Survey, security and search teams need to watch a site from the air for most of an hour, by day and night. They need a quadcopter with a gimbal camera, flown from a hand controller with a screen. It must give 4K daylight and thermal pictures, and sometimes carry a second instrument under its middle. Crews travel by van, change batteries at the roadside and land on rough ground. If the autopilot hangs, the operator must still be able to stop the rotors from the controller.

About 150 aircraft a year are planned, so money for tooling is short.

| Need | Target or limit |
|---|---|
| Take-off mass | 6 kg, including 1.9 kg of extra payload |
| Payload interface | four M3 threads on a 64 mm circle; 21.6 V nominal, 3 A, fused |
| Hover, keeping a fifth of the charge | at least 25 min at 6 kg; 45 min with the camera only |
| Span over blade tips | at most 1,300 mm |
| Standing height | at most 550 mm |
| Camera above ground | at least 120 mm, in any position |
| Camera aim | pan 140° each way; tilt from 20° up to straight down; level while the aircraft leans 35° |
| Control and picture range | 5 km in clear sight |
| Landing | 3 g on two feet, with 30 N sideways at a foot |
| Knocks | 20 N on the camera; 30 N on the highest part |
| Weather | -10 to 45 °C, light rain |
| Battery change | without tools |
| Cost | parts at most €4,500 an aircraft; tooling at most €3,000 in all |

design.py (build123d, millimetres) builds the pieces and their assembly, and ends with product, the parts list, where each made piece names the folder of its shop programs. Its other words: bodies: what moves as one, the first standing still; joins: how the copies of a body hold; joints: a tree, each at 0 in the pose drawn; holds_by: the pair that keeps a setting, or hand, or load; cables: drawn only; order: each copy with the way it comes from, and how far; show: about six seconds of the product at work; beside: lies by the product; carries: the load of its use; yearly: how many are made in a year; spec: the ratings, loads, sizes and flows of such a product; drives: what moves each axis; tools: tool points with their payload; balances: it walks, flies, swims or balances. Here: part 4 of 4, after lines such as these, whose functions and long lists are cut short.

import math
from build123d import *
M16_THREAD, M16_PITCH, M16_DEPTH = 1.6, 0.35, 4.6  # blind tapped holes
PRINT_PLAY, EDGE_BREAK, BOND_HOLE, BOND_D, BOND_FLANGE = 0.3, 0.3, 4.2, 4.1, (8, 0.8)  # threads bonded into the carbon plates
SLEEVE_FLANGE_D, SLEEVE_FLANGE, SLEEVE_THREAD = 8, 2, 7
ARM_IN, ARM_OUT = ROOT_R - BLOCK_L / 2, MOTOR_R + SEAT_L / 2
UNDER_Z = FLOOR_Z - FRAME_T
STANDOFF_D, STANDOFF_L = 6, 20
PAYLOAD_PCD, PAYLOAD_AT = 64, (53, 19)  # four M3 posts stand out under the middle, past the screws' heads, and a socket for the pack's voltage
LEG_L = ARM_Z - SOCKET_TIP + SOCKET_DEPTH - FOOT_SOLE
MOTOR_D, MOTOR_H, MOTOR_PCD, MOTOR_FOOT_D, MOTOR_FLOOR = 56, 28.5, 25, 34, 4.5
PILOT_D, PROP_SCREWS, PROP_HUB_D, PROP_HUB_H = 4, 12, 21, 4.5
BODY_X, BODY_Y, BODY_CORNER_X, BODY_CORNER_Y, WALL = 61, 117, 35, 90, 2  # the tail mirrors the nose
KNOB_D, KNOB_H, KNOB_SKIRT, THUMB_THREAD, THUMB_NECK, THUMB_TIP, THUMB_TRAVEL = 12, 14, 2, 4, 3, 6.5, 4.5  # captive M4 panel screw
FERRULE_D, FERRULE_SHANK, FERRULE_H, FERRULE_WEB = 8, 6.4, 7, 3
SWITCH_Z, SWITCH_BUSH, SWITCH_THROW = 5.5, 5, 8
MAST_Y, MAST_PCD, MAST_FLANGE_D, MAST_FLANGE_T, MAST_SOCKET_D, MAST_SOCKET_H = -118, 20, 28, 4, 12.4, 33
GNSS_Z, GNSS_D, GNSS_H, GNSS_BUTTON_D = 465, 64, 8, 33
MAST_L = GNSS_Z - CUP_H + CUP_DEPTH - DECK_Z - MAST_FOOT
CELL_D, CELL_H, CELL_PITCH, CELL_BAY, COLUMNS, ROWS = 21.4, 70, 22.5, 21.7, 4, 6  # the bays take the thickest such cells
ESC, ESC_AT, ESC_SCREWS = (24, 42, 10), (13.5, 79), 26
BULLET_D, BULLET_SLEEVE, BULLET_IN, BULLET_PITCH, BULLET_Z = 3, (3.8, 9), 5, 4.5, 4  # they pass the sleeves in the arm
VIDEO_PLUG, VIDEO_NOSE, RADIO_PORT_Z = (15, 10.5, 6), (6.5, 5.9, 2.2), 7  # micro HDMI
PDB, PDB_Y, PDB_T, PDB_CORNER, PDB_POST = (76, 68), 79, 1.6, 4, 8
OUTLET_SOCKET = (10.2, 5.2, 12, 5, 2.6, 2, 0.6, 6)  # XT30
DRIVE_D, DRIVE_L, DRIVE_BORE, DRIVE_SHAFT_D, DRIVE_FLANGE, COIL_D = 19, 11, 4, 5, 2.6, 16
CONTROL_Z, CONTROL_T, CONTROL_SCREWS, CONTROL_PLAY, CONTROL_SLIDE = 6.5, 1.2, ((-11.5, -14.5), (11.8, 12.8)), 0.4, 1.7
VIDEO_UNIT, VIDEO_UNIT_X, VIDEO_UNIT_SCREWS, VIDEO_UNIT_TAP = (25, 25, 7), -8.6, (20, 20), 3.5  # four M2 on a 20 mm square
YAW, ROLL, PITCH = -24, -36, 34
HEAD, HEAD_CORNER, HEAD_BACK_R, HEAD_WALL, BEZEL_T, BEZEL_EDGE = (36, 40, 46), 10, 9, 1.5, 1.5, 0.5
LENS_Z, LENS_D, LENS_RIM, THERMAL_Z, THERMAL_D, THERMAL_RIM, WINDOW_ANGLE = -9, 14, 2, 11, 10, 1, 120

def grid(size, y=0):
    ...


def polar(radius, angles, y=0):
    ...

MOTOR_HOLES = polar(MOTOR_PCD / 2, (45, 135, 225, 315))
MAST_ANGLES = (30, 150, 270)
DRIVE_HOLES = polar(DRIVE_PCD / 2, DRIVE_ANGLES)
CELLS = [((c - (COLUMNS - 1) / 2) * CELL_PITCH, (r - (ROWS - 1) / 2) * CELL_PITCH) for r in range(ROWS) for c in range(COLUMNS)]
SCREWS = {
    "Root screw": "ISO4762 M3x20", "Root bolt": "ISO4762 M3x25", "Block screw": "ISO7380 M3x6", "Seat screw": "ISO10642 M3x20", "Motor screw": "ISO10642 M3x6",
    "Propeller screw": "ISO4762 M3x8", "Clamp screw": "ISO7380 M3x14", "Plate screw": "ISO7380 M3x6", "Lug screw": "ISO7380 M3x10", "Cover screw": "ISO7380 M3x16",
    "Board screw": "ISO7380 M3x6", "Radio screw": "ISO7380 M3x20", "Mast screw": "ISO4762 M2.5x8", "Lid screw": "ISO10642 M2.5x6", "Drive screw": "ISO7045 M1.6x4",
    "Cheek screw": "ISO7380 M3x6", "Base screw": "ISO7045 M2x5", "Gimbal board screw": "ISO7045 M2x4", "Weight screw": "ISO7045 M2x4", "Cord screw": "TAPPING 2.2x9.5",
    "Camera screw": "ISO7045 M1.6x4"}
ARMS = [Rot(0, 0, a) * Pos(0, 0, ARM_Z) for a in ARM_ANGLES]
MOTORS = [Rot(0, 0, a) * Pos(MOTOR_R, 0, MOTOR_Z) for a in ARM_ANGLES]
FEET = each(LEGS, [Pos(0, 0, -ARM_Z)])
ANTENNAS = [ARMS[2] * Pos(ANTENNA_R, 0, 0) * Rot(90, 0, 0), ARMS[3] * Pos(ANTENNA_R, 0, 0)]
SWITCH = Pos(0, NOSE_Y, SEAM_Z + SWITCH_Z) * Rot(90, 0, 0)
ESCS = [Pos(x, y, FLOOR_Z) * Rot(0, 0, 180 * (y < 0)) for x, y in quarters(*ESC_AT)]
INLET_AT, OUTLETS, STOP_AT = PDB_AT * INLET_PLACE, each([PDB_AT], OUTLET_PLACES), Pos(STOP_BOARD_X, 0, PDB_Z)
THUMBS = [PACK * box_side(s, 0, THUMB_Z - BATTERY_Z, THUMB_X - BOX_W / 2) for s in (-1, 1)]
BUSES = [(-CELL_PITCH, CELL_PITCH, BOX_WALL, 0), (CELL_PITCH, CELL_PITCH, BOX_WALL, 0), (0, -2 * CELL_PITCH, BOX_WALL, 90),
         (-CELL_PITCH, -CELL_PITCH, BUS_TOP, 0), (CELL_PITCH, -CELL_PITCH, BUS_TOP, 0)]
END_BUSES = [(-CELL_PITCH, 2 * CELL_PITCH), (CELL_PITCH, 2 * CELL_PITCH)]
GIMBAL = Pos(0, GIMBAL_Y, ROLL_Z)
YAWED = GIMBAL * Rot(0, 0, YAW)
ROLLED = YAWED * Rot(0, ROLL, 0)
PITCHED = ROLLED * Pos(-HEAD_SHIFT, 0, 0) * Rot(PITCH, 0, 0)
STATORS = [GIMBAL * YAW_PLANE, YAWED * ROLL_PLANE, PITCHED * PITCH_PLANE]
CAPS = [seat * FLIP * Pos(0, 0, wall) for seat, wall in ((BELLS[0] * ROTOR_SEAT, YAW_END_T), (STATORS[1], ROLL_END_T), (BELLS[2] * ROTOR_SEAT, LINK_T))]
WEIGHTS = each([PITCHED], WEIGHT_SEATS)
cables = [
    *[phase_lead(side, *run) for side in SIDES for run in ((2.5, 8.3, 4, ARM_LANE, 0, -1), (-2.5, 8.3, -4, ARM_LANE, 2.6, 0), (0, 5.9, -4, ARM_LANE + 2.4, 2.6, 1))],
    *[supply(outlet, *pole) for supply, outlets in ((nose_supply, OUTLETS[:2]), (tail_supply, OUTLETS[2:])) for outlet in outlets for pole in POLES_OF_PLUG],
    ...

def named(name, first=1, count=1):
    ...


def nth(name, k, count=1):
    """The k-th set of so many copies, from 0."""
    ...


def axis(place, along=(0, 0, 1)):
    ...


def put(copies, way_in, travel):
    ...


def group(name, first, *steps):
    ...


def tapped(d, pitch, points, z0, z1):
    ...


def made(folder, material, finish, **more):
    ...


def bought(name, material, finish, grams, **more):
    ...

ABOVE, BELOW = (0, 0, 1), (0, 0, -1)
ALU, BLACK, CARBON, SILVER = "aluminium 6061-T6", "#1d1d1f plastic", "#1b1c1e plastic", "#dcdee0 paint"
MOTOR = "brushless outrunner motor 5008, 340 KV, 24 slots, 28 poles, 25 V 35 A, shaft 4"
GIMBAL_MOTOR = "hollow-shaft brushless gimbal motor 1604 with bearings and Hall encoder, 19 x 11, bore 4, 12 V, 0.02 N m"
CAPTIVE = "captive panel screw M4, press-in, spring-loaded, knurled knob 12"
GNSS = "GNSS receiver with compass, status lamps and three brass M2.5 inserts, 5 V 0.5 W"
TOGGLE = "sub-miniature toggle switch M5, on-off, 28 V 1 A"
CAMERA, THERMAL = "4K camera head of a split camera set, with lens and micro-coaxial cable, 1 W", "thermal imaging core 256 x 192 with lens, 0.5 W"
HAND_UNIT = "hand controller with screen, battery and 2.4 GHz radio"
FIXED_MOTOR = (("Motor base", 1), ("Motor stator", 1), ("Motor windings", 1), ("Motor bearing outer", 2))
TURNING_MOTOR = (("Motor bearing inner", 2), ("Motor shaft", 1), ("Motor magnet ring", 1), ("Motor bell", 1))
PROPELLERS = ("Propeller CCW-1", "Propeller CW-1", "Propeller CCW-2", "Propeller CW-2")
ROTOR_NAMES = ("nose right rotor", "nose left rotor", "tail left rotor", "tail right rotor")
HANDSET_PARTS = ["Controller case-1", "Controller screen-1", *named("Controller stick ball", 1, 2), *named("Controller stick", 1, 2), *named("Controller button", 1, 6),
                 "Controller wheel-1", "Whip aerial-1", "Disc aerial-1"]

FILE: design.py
CAMERA_PARTS, THERMAL_PARTS = ["Camera module-1", "Camera lens-1"], ["Thermal core-1", "Thermal lens-1"]


def parts(kinds, k):
    return [copy for name, count in kinds for copy in nth(name, k, count)]


def drive(k):
    return nth("Gimbal stator", k) + nth("Gimbal rotor", k)


def stator_screws(k):
    return nth("Drive screw", k, 3)


def rotor_screws(k):
    return nth("Drive screw", 3 + k, 3)


def cells_under(x, y, reach_x, reach_y):
    return [f"Cell-{k + 1}" for k, (a, b) in enumerate(CELLS) if abs(a - x) < reach_x * CELL_PITCH and abs(b - y) < reach_y * CELL_PITCH]


def arm_steps(k):
    """The outer bush is slipped over the motor's leads, and set only when their plugs have passed the seat's sleeves; silicone lets it go for a change of motor."""
    inner_bush, outer_bush = nth("Arm bush", k, 2)
    return [group(f"motor {k + 1}", parts(FIXED_MOTOR + TURNING_MOTOR, k), put(nth("Motor seat", k), BELOW, 10), put(nth("Motor screw", k, 4), BELOW, 12)),
            group(f"arm {k + 1}", nth("Arm", k), put(nth("Crush sleeve", k), ABOVE, 20), put(nth("Seat sleeve", k, 2), BELOW, 20),
                  put([inner_bush], axis(ARMS[k], (-1, 0, 0)), 8), put([f"@motor {k + 1}"], ABOVE, 10),
                  put(nth("Seat screw", k, 2), ABOVE, 60), put(nth("Lead sleeve", k), axis(ARMS[k], (1, 0, 0)), 25), put([outer_bush], axis(ARMS[k], (1, 0, 0)), 8)),
            put([f"@arm {k + 1}"], ABOVE, 20), put([f"Root block-{2 * k + 2}"], ABOVE, 15), put(nth("Root screw", k, 2), BELOW, 25),
            put(nth("Bullet plug", k, 3), axis(ESCS[k], (0, -1, 0)), BULLET_IN + 1)]


def leg_steps(k):
    return [group(f"leg {k + 1}", nth("Leg socket", k), put(nth("Leg", k), BELOW, 35), put(nth("Foot", k), BELOW, 25)),
            put([f"@leg {k + 1}"], BELOW, 15), put(nth("Leg cap", k), ABOVE, 15), put(nth("Clamp screw", k, 4), ABOVE, 25), put(nth("Clamp nut", k, 4), BELOW, 45)]


def cheek_steps(k):
    return [group(f"cheek {k + 1}", nth("Gimbal cheek", k), put(named("Insert M3", 9 + 4 * k, 2), ABOVE, 8), put(named("Insert M3", 11 + 4 * k, 2), BELOW, 8)), put([f"@cheek {k + 1}"], BELOW, 10)]


LOOK, LOOK_BACK = axis(PITCHED, (0, -1, 0)), axis(PITCHED, (0, 1, 0))
order = [
    {"put": ["Bottom plate-1"]},
    put(named("Payload post", 1, 4), ABOVE, 12), put(["Video grommet-1", "Wire grommet-1"], ABOVE, 8), put(["Payload socket-1"], BELOW, 12),
    put(named("Speed controller", 1, 4), ABOVE, 10), put(named("Plate screw", 1, 8), BELOW, 10),
    *cheek_steps(0), *cheek_steps(1), put(named("Cheek screw", 1, 4), ABOVE, 20),
    put([f"Root block-{2 * k + 1}" for k in range(4)], ABOVE, 15), put(named("Block screw", 1, 8), BELOW, 10),
    *[step for k in range(4) for step in arm_steps(k)],
    group("upper deck", ["Upper plate-1"], put(named("Radio nut", 1, 2), BELOW, 5), put(named("Board post", 1, 6), BELOW, 12), put(["Radio-1"], ABOVE, 10),
          put(named("Radio screw", 1, 2), ABOVE, 25), put(["Autopilot pad-1", "Regulator tape-1"], ABOVE, 10), put(["Autopilot-1", "Regulator-1"], ABOVE, 10)),
    put(["@upper deck"], ABOVE, 20), put(named("Root screw", 9, 8), ABOVE, 25), put(named("Root bolt", 1, 4), BELOW, 30), put(named("Standoff", 1, 4), ABOVE, 20),
    group("power board", ["Power board-1"], put(["Battery socket-1", *named("Motor socket", 1, 4)], ABOVE, 8)),
    put(["@power board"], ABOVE, 20), put(["Stop board-1"], ABOVE, 15), put(named("Board screw", 1, 6), ABOVE, 20),
    *[put(nth("Motor plug", k), axis(outlet), OUTLET_SOCKET[7] + 1) for k, outlet in enumerate(OUTLETS)], put(["Radio plug-1"], (-1, 0, 0), VIDEO_NOSE[0] + 1),
    *[step for k in range(4) for step in leg_steps(k)],
    *[step for k in range(2) for step in (put(nth("Antenna tape", k), axis(ANTENNAS[k]), 10), put(nth("Antenna", k), axis(ANTENNAS[k]), 10), {"put": nth("Cable tie", k), "in_place": "tied"})],
    group("shell", ["Shell-1"], put(named("Insert M3", 1, 4), ABOVE, 8), put(named("Insert M3", 5, 4), BELOW, 8)),
    put(["@shell"], ABOVE, 55), put(named("Lug screw", 1, 4), BELOW, 15), put(named("Lug nut", 1, 4), ABOVE, 50), put(named("Plate screw", 9, 4), BELOW, 10),
    put(["Monitor socket-1"], (0, 1, 0), 12),
    group("receiver", ["Mast cup-1"], put(["GNSS receiver-1", *named("GNSS lamp", 1, 2)], ABOVE, 10), put(named("Mast screw", 4, 3), BELOW, 25), put(["GNSS plug-1"], BELOW, 25)),
    group("cover", ["Cover-1"], put(named("Small insert", 1, 3), ABOVE, 8), {"put": ["Arming switch-1", "Switch lever-1"], "path": [[0, 14, 0], [0, 0, -15]]},
          put(["Switch nut-1"], (0, -1, 0), 15), put(["Mast base-1"], ABOVE, 10), put(named("Mast screw", 1, 3), ABOVE, 40),
          put(["Mast-1"], ABOVE, 35), put(["@receiver"], ABOVE, 25), put(named("Battery pad", 1, 2), ABOVE, 50),
          *[put(nth("Thumb ferrule", k) + nth("Thumb screw", k), axis(place), 22) for k, place in enumerate(THUMBS)]),
    put(["@cover"], ABOVE, 20), put(named("Cover screw", 1, 4), ABOVE, 25),
    group("bezel", ["Camera bezel-1"], put(CAMERA_PARTS, LOOK_BACK, 20), put(THERMAL_PARTS, LOOK_BACK, 20), put(named("Camera screw", 1, 4), LOOK_BACK, 25)),
    group("head", ["Camera head-1"], put(named("Insert M2", 7, 2), LOOK, 40), *[put(nth("Insert M2", 8 + k), axis(seat), 8) for k, seat in enumerate(WEIGHTS)],
          put(drive(2), axis(STATORS[2]), 14), put(stator_screws(2), axis(STATORS[2], BELOW), 42), put(["Head board-1"], LOOK, 35), put(named("Gimbal board screw", 3, 2), LOOK, 40),
          put(["Balance weight-2"], LOOK_BACK, 8), put(["Weight screw-2"], LOOK_BACK, 12)),
    group("control board", ["Control board-1"], put(["USB socket-1", "Feed socket-1"], BELOW, 6)),
    group("lid", ["Gimbal lid-1"], put(["Video unit-1"], BELOW, 8), put(named("Base screw", 5, 4), ABOVE, 10)),
    # The looms are threaded and plugged while base, pockets and head are still open
    group("gimbal", ["Gimbal base-1"], put(named("Insert M2", 1, 6), ABOVE, 22), put(drive(0), BELOW, 8), put(stator_screws(0), ABOVE, 28),
          {"put": ["@control board"], "path": [[0, CONTROL_SLIDE, 0], [0, 0, 22]]}, put(named("Gimbal board screw", 1, 2), ABOVE, 22),
          put(["Yaw arm-1"], BELOW, 22), put(rotor_screws(0), BELOW, 15), put(drive(1), axis(STATORS[1]), 15), put(stator_screws(1), axis(STATORS[1], BELOW), 12),
          put(["Roll arm-1"], axis(STATORS[1]), 8), put(rotor_screws(1), axis(STATORS[1]), 12), put(["@head"], axis(STATORS[2], BELOW), 60), put(rotor_screws(2), axis(STATORS[2]), 12),
          *[put(nth("Joint cap", k), axis(cap), 4) for k, cap in enumerate(CAPS)], put(["@bezel"], LOOK, 30), put(named("Camera screw", 5, 2), LOOK_BACK, 36),
          put(["Balance weight-1"], axis(WEIGHTS[0]), 8), put(["Weight screw-1"], axis(WEIGHTS[0]), 12),
          put(["@lid"], ABOVE, 15), put(named("Base screw", 1, 4), ABOVE, 12), put(named("Damper", 1, 4), ABOVE, 10), put(["Gimbal frame-1"], ABOVE, 10)),
    put(["@gimbal"], BELOW, 15), put(named("Cheek screw", 5, 4), BELOW, 40), put(["Video plug-1", "Feed plug-1"], (-1, 0, 0), 15),
    group("cells", ["Cell holder-1"], put(named("Cell", 1, len(CELLS)), ABOVE, 15), put(["Cell holder-2"], ABOVE, 15), put(["Cell insulator-1"], BELOW, 5), put(["Cell insulator-2"], ABOVE, 5),
          put(named("Bus plate", 1, 3), BELOW, 5), put(named("Bus plate", 4, 2), ABOVE, 5), put(named("End bus", 1, 2), ABOVE, 30), put(named("Cell pad", 1, 2), ABOVE, 5),
          put(["Main fuse-1"], (0, 1, 0), 12), put(["Protection board-1"], (0, 1, 0), 12)),
    group("battery lid", ["Battery lid-1"], put(["Lid grommet-1"], ABOVE, 6)),
    group("battery", ["Battery box-1"], *[put([f"Insert M4-{1 + k}", *named("Small insert", 4 + 2 * k, 2)], (s, 0, 0), 8) for k, s in enumerate((-1, 1))],
          put(["@cells"], ABOVE, 80), put(["Cord clamp-1"], ABOVE, 25), put(named("Cord screw", 1, 2), ABOVE, 30),
          put(["@battery lid"], ABOVE, 20), *[put(nth("Lid screw", k, 2), (s, 0, 0), 10) for k, s in enumerate((-1, 1))]),
    {**put(["@battery"], ABOVE, 55), "aside": {f"Thumb screw-{k + 1}": [s * THUMB_TRAVEL, 0, 0] for k, s in enumerate((-1, 1))}},
    group("main plug", ["Battery plug-1"], put(["Plug gasket-1"], (0, -1, 0), 18)),
    put(["Monitor plug-1"], (0, 1, 0), 15), put(["@main plug"], (0, 1, 0), 20),
    *[step for k in range(4) for step in (put([PROPELLERS[k]], ABOVE, 20), put(nth("Propeller screw", k, 2), ABOVE, 15))],
    put(HANDSET_PARTS, (0, 1, 0), 20),
]

product = {
    "name": "Surveillance quadcopter with gimbal camera",
    "yearly": 150,
    "pieces": {
        "Bottom plate": made("bottom_plate", "carbon fibre", CARBON),
        "Upper plate": made("upper_plate", "carbon fibre", CARBON),
        "Root block": made("root_block", ALU, "black anodised"),
        "Arm bush": made("arm_bush", "PA12", BLACK),
        "Crush sleeve": made("crush_sleeve", ALU, "aluminium"),
        "Seat sleeve": made("seat_sleeve", ALU, "black anodised", threads=tapped(3, 0.5, [(0, 0)], -SLEEVE_FLANGE, SLEEVE_THREAD - SLEEVE_FLANGE)),
        "Motor seat": made("motor_seat", "carbon fibre", CARBON),
        "Leg cap": made("leg_cap", "PA12", BLACK),
        "Leg socket": made("leg_socket", "PA12", BLACK),
        "Foot": made("foot", "rubber EPDM", "#1d1d1f rubber"),
        "Shell": made("shell", "PA12", BLACK),
        "Cover": made("cover", "PA12", BLACK),
        "Mast base": made("mast_base", "PA12", BLACK),
        "Mast cup": made("mast_cup", "PA12", BLACK),
        "Battery box": made("battery_box", "ASA", BLACK),
        "Battery lid": made("battery_lid", "ASA", BLACK),
        "Cord clamp": made("cord_clamp", "PA12", BLACK),
        "Cell holder": made("cell_holder", "PA12", BLACK),
        "Cell insulator": made("cell_insulator", "card", "#5d7f6b card"),  # self-adhesive fish paper
        "Bus plate": made("bus_plate", "copper", "copper"),
        "End bus": made("end_bus", "copper", "copper"),
        "Cell pad": made("cell_pad", "foam", "black foam"),
        "Battery pad": made("battery_pad", "rubber", "black rubber"),
        "Autopilot pad": made("autopilot_pad", "foam", "grey foam"),
        "Antenna tape": made("antenna_tape", "foam", "white foam"),
        "Regulator tape": made("regulator_tape", "foam", "white foam"),
        "Plug gasket": made("plug_gasket", "foam", "black foam"),
        "Power board": made("power_board", "FR4", "black"),
        "Stop board": made("stop_board", "FR4", "green"),
        "Control board": made("control_board", "FR4", "green"),
        "Head board": made("head_board", "FR4", "green"),
        "Gimbal cheek": made("gimbal_cheek", "PA12", BLACK),
        "Gimbal frame": made("gimbal_frame", ALU, "black anodised"),
        "Gimbal lid": made("gimbal_lid", ALU, "black anodised"),
        "Gimbal base": made("gimbal_base", "PA12", BLACK),
        "Yaw arm": made("yaw_arm", "PA12", BLACK),
        "Roll arm": made("roll_arm", "PA12", "#26272b plastic"),
        "Camera head": made("camera_head", "PA12", "#26272b plastic"),
        "Camera bezel": made("camera_bezel", ALU, "black anodised"),
        "Joint cap": made("joint_cap", "PA12", "#26272b plastic"),
        "Balance weight": made("balance_weight", "brass C360", "#26272b paint"),
        "Arm": bought(f"woven carbon square tube 15 x 15 x 1, supplied cut to {ARM_OUT - ARM_IN:g} and drilled", "carbon fibre", "#1b1c1e plastic", 31),
        "Leg": bought(f"woven carbon tube 8 x 6, cut to {LEG_L:g}", "carbon fibre", "#1b1c1e plastic", 9.7),
        "Mast": bought(f"woven carbon tube 8 x 6, cut to {MAST_L:g}", "carbon fibre", "#1b1c1e plastic", 3.4),
        "Motor base": bought(MOTOR, "aluminium", SILVER, 19, threads=tapped(3, 0.5, MOTOR_HOLES, 0, MOTOR_FLOOR)),
        "Motor stator": bought(MOTOR, "silicon steel", "steel", 36),
        "Motor windings": bought(MOTOR, "copper", "copper", 24),
        "Motor bearing outer": bought(MOTOR, "bearing steel", "steel", 1.9),
        "Motor bearing inner": bought(MOTOR, "bearing steel", "steel", 0.8),
        "Motor shaft": bought(MOTOR, "hardened steel", "steel", 6.5),
        "Motor magnet ring": bought(MOTOR, "steel with neodymium magnets", "black paint", 31),

        "Motor bell": bought(MOTOR, "aluminium", SILVER, 14, threads=tapped(3, 0.5, polar(PROP_SCREWS / 2, (0, 180)), MOTOR_H, MOTOR_H - 5)),
        "Lead sleeve": bought("heat-shrink sleeve 9 x 15", "rubber", "black rubber", 0.2),
        "Propeller CCW": bought("carbon propeller 18 x 6.1 in, anticlockwise", "carbon fibre", "#4b4d51 plastic", 31),
        "Propeller CW": bought("carbon propeller 18 x 6.1 in, clockwise", "carbon fibre", "#4b4d51 plastic", 31),
        "Speed controller": bought("brushless speed controller 40 A, 25 V, with heat sink and bullet sockets", "aluminium", "black anodised", 26, threads=tapped(3, 0.5, [(0, -ESC_SCREWS / 2), (0, ESC_SCREWS / 2)], 0, 5)),
        "Bullet plug": bought("bullet plug 3 mm, 40 A, in its sleeve", "brass", "gold", 0.5),
        "Regulator": bought("step-down regulator 12 V 5 A from 25 V, current-limited, with heat sink", "aluminium", "blue anodised", 11),
        "Autopilot": bought("autopilot with redundant inertial sensors and barometer, 5 V 2.5 W", "aluminium", "#3a3d44 paint", 42),
        "Radio": bought("airborne control and video radio 2.4 GHz with a servo-pulse output that falls silent without a link, 12 V 4 W", "aluminium", "grey anodised", 68),
        "Antenna": bought("flat dipole antenna 2.4 GHz with coaxial lead", "ABS", BLACK, 11),
        "Cable tie": bought("cable tie 2.5 x 160, nylon, 80 N", "pa66", "white plastic", 0.4, flexible=True),
        "GNSS receiver": bought(GNSS, "ABS", "#2b2b2b plastic", 33, threads=tapped(2.5, 0.45, polar(MAST_PCD / 2, MAST_ANGLES), 0, 4.5)),
        "GNSS lamp": bought(GNSS, "PC", "#b9bcc0 plastic", 0.1),
        "GNSS plug": bought("JST SH plug, four poles", "PA66", "white plastic", 0.1),
        "Arming switch": bought(TOGGLE, "brass", "nickel", 1.6, threads=[{"male": True, "d": SWITCH_BUSH, "pitch": 0.5, "from": [0, 0, -WALL], "to": [0, 0, 2.5]}]),
        "Switch lever": bought(TOGGLE, "brass", "chrome", 0.4),
        "Switch nut": bought("panel nut M5 x 0.5", "brass", "blackened steel", 0.2, threads=tapped(SWITCH_BUSH, 0.5, [(0, 0)], 0, 1.4)),
        "Cell": bought("lithium-ion cell 21700, 3.6 V 5 Ah 45 A", "steel can", "#3f8f5a plastic", 69),
        "Protection board": bought("6S battery monitoring and protection board (BMS) for flight packs, 150 A, with balancing, thermistor, alarms and data port", "FR4", "green plastic", 18),
        "Main fuse": bought("MIDI fuse 125 A, 32 V, with plain tabs for soldering", "PA66 and tinned copper", "#2f62b5 plastic", 4.5),
        "Monitor socket": bought("keyed four-pole snap-in panel socket, splash-proof, for 2 mm", "PA66", BLACK, 0.6),
        "Payload socket": bought("keyed snap-in panel socket, splash-proof, 5 A, for 1.5 mm", "PA66", BLACK, 0.6),
        "Monitor plug": bought("keyed four-pole plug", "PA66", BLACK, 0.5),
        "Battery socket": bought("two-pole board socket, lying, QS8 type, 150 A", "PA66 and brass", BLACK, 14),
        "Battery plug": bought("two-pole anti-spark plug, QS8 type, 150 A", "PA66 and brass", BLACK, 18),
        "Motor socket": bought("XT30 board socket, lying, 30 A", "PA66 and brass", "yellow plastic", 1),
        "Motor plug": bought("XT30 plug, 30 A", "PA66 and brass", "yellow plastic", 1),
        "Video grommet": bought("rubber grommet for a 15 mm hole, 1.5 mm panel", "rubber", "black rubber", 0.4),
        "Wire grommet": bought("rubber grommet for a 10 mm hole, 1.5 mm panel", "rubber", "black rubber", 0.2),
        "Lid grommet": bought("rubber grommet for a 4.2 mm hole, 1.6 mm panel", "rubber", "black rubber", 0.1),
        "Damper": bought("gimbal damping ball 12 x 9", "silicone", "#2c2d30 rubber", 1.2),
        "Gimbal stator": bought(GIMBAL_MOTOR, "aluminium, silicon steel and copper", "black anodised", 7.5, threads=tapped(M16_THREAD, M16_PITCH, DRIVE_HOLES, 0, DRIVE_FLANGE)),
        "Gimbal rotor": bought(GIMBAL_MOTOR, "steel with neodymium magnets", "black paint", 5.5, threads=tapped(M16_THREAD, M16_PITCH, DRIVE_HOLES, DRIVE_L, DRIVE_L - DRIVE_FLANGE)),
        "Video unit": bought("video unit of a split camera set, 4K and thermal inputs, micro HDMI output, 25 x 25, M2 at 20 x 20, 12 V 3 W", "aluminium", "black anodised", 9,
                             threads=tapped(2, 0.4, grid(VIDEO_UNIT_SCREWS), 0, -VIDEO_UNIT_TAP)),
        "USB socket": bought("USB-C board socket, 16 poles, USB4105 type", "stainless steel", "stainless steel", 0.6),
        "Feed socket": bought("keyed board socket, Pico-Lock 1.5 type, four poles, 3 A", "PA66", BLACK, 0.2),
        "Video plug": bought("micro HDMI plug of the video lead", "PVC", BLACK, 3),
        "Radio plug": bought("angled micro HDMI plug of the video lead", "PVC", BLACK, 3),
        "Feed plug": bought("keyed plug, Pico-Lock 1.5 type, four poles, 3 A", "PA66", BLACK, 0.2),
        "Camera module": bought(CAMERA, "aluminium", "black anodised", 10),
        "Camera lens": bought(CAMERA, "glass", "#0a1424 plastic", 0.4),
        "Thermal core": bought(THERMAL, "aluminium", "black anodised", 8),
        "Thermal lens": bought(THERMAL, "germanium", "#23262e plastic", 0.3),
        # The controller's sticks, keys and aerials are drawn fixed
        "Controller case": bought(HAND_UNIT, "PC-ABS", "#14171c plastic", 420),
        "Controller screen": bought(HAND_UNIT, "glass", "#050b18 plastic", 60),
        "Controller stick ball": bought(HAND_UNIT, "PC-ABS", "black plastic", 2),
        "Controller stick": bought(HAND_UNIT, "aluminium", "aluminium", 1.6),
        "Controller button": bought(HAND_UNIT, "PC-ABS", "#4a4d52 plastic", 0.1),
        "Controller wheel": bought(HAND_UNIT, "aluminium", "aluminium", 3),
        "Whip aerial": bought(HAND_UNIT, "ABS", "#14171c plastic", 11),
        "Disc aerial": bought(HAND_UNIT, "ABS", "#1f2226 plastic", 16),
        **{name: {"bought": size} for name, size in SCREWS.items()},
        **{name: {"bought": SCREWS[name], "finish": "black zinc"} for name in ("Base screw", "Weight screw", "Cord screw", "Lid screw")},
        "Lug nut": {"bought": "ISO10511 M3", "finish": "black zinc"},
        **{name: {"bought": SCREWS[name], "finish": "stainless steel"} for name in ("Seat screw", "Propeller screw", "Cover screw", "Mast screw")},
        "Clamp nut": {"bought": "ISO10511 M3"},
        "Radio nut": bought(f"flanged nut M3 for bonding, flange {BOND_FLANGE[0]}", "steel", "zinc steel", 0.6, threads=tapped(3, 0.5, [(0, 0)], -0.9, 1.5)),
        **{name: bought(f"flanged standoff M3 x {PDB_POST} for bonding, flange {BOND_FLANGE[0]}, through thread", "steel", "zinc steel", 0.7, threads=tapped(3, 0.5, [(0, 0)], -BOND_FLANGE[1], PDB_POST))
           for name in ("Board post", "Payload post")},
        "Insert M4": {"bought": "INSERT M4x4"},
        "Insert M3": {"bought": "INSERT M3x4"},
        "Small insert": {"bought": "INSERT M2.5x4"},
        "Insert M2": {"bought": "INSERT M2x3"},
        "Standoff": bought("aluminium round spacer M3 x 20, threaded, outside 6", "aluminium", "black anodised", 1.2, threads=tapped(3, 0.5, [(0, 0)], 0, STANDOFF_L)),
        "Thumb ferrule": bought(CAPTIVE, "stainless steel 303", "blackened steel", 1.9),
        "Thumb screw": bought(CAPTIVE, "stainless steel 303, aluminium knob", "blackened steel", 3.8,
                              threads=[{"male": True, "d": THUMB_THREAD, "pitch": 0.7, "from": [0, 0, FERRULE_WEB - THUMB_TRAVEL], "to": [0, 0, -THUMB_TIP]}]),
    },
    "bodies": {
        "frame": ["Bottom plate-1"],
        **{name: [*parts(TURNING_MOTOR, k), PROPELLERS[k], *nth("Propeller screw", k, 2)] for k, name in enumerate(ROTOR_NAMES)},
        "yaw": ["Yaw arm-1", *named("Joint cap", 1, 2), "Gimbal rotor-1", *rotor_screws(0), "Gimbal stator-2", *stator_screws(1)],
        "roll": ["Roll arm-1", "Joint cap-3", *named("Gimbal rotor", 2, 2), *rotor_screws(1), *rotor_screws(2)],
        "head": ["Camera head-1", "Camera bezel-1", *named("Balance weight", 1, 2), *named("Weight screw", 1, 2), *named("Insert M2", 7, 4), "Head board-1", *named("Gimbal board screw", 3, 2),
                 *CAMERA_PARTS, *THERMAL_PARTS, *named("Camera screw", 1, 6), "Gimbal stator-3", *stator_screws(2)],
        "toggle": ["Switch lever-1"],
    },
    "joins": [
        *[[copy, f"Arm-{k + 1}", "glue"] for k in range(4) for copy in (*nth("Crush sleeve", k), *nth("Seat sleeve", k, 2), *nth("Arm bush", k, 2))],
        *[[f"Leg-{k}", f"{name}-{k}", "glue"] for k in range(1, 5) for name in ("Leg socket", "Foot")],
        *[[f"Antenna tape-{k}", other, "glue"] for k in (1, 2) for other in (f"Arm-{k + 2}", f"Antenna-{k}")],
        *[[f"Cable tie-{k}", other, "tie"] for k in (1, 2) for other in (f"Arm-{k + 2}", f"Antenna-{k}")],
        *[[copy, "Upper plate-1", "glue"] for copy in (*named("Radio nut", 1, 2), *named("Board post", 1, 6))],
        *[[copy, "Bottom plate-1", "glue"] for copy in named("Payload post", 1, 4)],
        # The knurled inserts are melted in
        *[[copy, "Shell-1", "press"] for copy in named("Insert M3", 1, 8)],
        *[[copy, f"Gimbal cheek-{k + 1}", "press"] for k in range(2) for copy in nth("Insert M3", 2 + k, 4)],
        *[[copy, "Gimbal base-1", "press"] for copy in named("Insert M2", 1, 6)], *[[copy, "Camera head-1", "press"] for copy in named("Insert M2", 7, 4)],
        *[[copy, "Cover-1", "press"] for copy in (*named("Small insert", 1, 3), *named("Thumb ferrule", 1, 2))],
        *[[copy, "Battery box-1", "press"] for copy in (*named("Insert M4", 1, 2), *named("Small insert", 4, 4))],
        *[[copy, "Bottom plate-1", "snap"] for copy in ("Video grommet-1", "Wire grommet-1", "Payload socket-1")], ["Lid grommet-1", "Battery lid-1", "snap"],
        *[[copy, plate, "snap"] for copy in named("Damper", 1, 4) for plate in ("Gimbal frame-1", "Gimbal lid-1")],
        [*CAMERA_PARTS, "glue"], [*THERMAL_PARTS, "glue"],
        ["Mast-1", "Mast base-1", "glue"], ["Mast-1", "Mast cup-1", "glue"],
        ["Autopilot pad-1", "Upper plate-1", "glue"], ["Autopilot pad-1", "Autopilot-1", "glue"], *[[copy, "Cover-1", "glue"] for copy in named("Battery pad", 1, 2)],
        ["Regulator tape-1", "Upper plate-1", "glue"], ["Regulator tape-1", "Regulator-1", "glue"], ["Plug gasket-1", "Battery plug-1", "glue"],
        ["Monitor socket-1", "Shell-1", "snap"],
        # The caps are set in neutral silicone, which keeps the rain out and lets go when they are prised
        *[[f"Joint cap-{k + 1}", arm, "glue"] for k, arm in enumerate(("Yaw arm-1", "Yaw arm-1", "Roll arm-1"))],
        *[[copy, "Power board-1", "solder"] for copy in ("Battery socket-1", *named("Motor socket", 1, 4))],
        *[[copy, "Control board-1", "solder"] for copy in ("USB socket-1", "Feed socket-1")], ["Main fuse-1", "End bus-2", "solder"], ["Main fuse-1", "Protection board-1", "solder"],
        # Plugs hold by their sprung contacts and latches, and come out by hand
        ["Battery plug-1", "Battery socket-1", "press"], ["Monitor plug-1", "Monitor socket-1", "press"], ["Video plug-1", "Video unit-1", "press"], ["Feed plug-1", "Feed socket-1", "press"],
        ["Radio plug-1", "Radio-1", "press"], ["GNSS plug-1", "GNSS receiver-1", "press"], *[[f"Motor plug-{k}", f"Motor socket-{k}", "press"] for k in range(1, 5)],
        *[[copy, f"Speed controller-{k + 1}", "press"] for k in range(4) for copy in nth("Bullet plug", k, 3)],
        ["Cell pad-1", "Bus plate-4", "glue"], ["Cell pad-2", "Bus plate-5", "glue"],
        *[[sheet, cell, "glue"] for sheet in (*named("Cell insulator", 1, 2), *named("Cell holder", 1, 2)) for cell in named("Cell", 1, len(CELLS))],
        *[[f"Bus plate-{k + 1}", cell, "weld"] for k, (x, y, z, a) in enumerate(BUSES) for cell in cells_under(x, y, *((2, 1) if a else (1, 2)))],
        *[[f"End bus-{k + 1}", cell, "weld"] for k, (x, y) in enumerate(END_BUSES) for cell in cells_under(x, y, 1, 1)],
    ],
    "joints": [
        *[{"name": name, "type": "hinge", "on": "frame", "moves": name, "at": list(MOTORS[k].position), "axis": [0, 0, 1]} for k, name in enumerate(ROTOR_NAMES)],
        {"name": "yaw", "type": "hinge", "on": "frame", "moves": "yaw", "at": list(STATORS[0].position), "axis": [0, 0, 1], "range": [-160 - YAW, 160 - YAW]},
        {"name": "roll", "type": "hinge", "on": "yaw", "moves": "roll", "at": list(STATORS[1].position), "axis": axis(YAWED, (0, 1, 0)), "range": [-45 - ROLL, 45 - ROLL]},
        {"name": "pitch", "type": "hinge", "on": "roll", "moves": "head", "at": list(STATORS[2].position), "axis": axis(ROLLED, (1, 0, 0)), "range": [-35 - PITCH, 90 - PITCH]},
        {"name": "arming", "type": "hinge", "on": "frame", "moves": "toggle", "at": list((SWITCH * Pos(0, 0, 1)).position), "axis": [1, 0, 0], "range": [-2 * SWITCH_THROW, 0],
         "holds_by": ["Arming switch-1", "Switch lever-1"]},
    ],
    # Rotors: 0.028 N m/A at 18 A and 32 A, 5,500 rpm. Gimbal: direct drives, 2.3 W of loss at their rated torque.
    "drives": [
        *[{"joint": name, "by": [f"Motor stator-{k + 1}", f"Motor magnet ring-{k + 1}"], "rated": 0.5, "peak": 0.9, "speed": 33000} for k, name in enumerate(ROTOR_NAMES)],
        *[{"joint": name, "by": [f"Gimbal stator-{k + 1}", f"Gimbal rotor-{k + 1}"], "rated": 0.02, "peak": 0.04, "speed": 360} for k, name in enumerate(("yaw", "roll", "pitch"))],
    ],
    "tools": [{"on": "Camera bezel-1", "at": list((PITCHED * Pos(0, -HEAD[1] / 2, LENS_Z)).position), "payload_kg": 0},
              {"on": "Bottom plate-1", "at": [0, 0, UNDER_Z], "payload_kg": 1.9}],
    "balances": True,
    "beside": HANDSET_PARTS,
    "carries": [{"on": ["Bottom plate-1"], "newtons": 19}],
    "cables": cables,
    "order": order,
    "show": [
        {"move": {"arming": -2 * SWITCH_THROW, "yaw": -YAW, "roll": -ROLL, "pitch": -PITCH}, "seconds": 1},
        *[{"move": {**{name: (-1) ** k * 1080 * (n + 1) for k, name in enumerate(ROTOR_NAMES)}, "yaw": yaw - YAW, "roll": roll - ROLL, "pitch": pitch - PITCH}, "seconds": 1.5, "steady": True}
          for n, (yaw, roll, pitch) in enumerate(((-90, 15, 30), (20, -15, 85), (100, 10, 35), (0, 0, 0)))],
    ],
    "spec": {"grams": 4520, "volts": 21.6, "mates": [["Motor seat-1", "PCD 25"], ["Bottom plate-1", f"PCD {PAYLOAD_PCD}"]],
             # Full throttle on a rotor (all four arms are alike); a landing at 3 g with drift, on two feet; a knock on the receiver and on the camera
             "loads": [{"on": "Motor base-1", "newtons": 40, "way": [0, 0, 1], "at": list(MOTORS[0].position)},
                       {"on": "Foot-1", "newtons": 90, "way": [0, 0, 1], "at": list(FEET[0].position)},
                       {"on": "Foot-2", "newtons": 30, "way": [0, 1, 0], "at": list(FEET[1].position)},
                       {"on": "GNSS receiver-1", "newtons": 30, "way": [0, 1, 0], "at": [0, MAST_Y, GNSS_Z]},
                       {"on": "Camera head-1", "newtons": 20, "way": [0, 0, 1], "at": list(GIMBAL.position)}]},
}
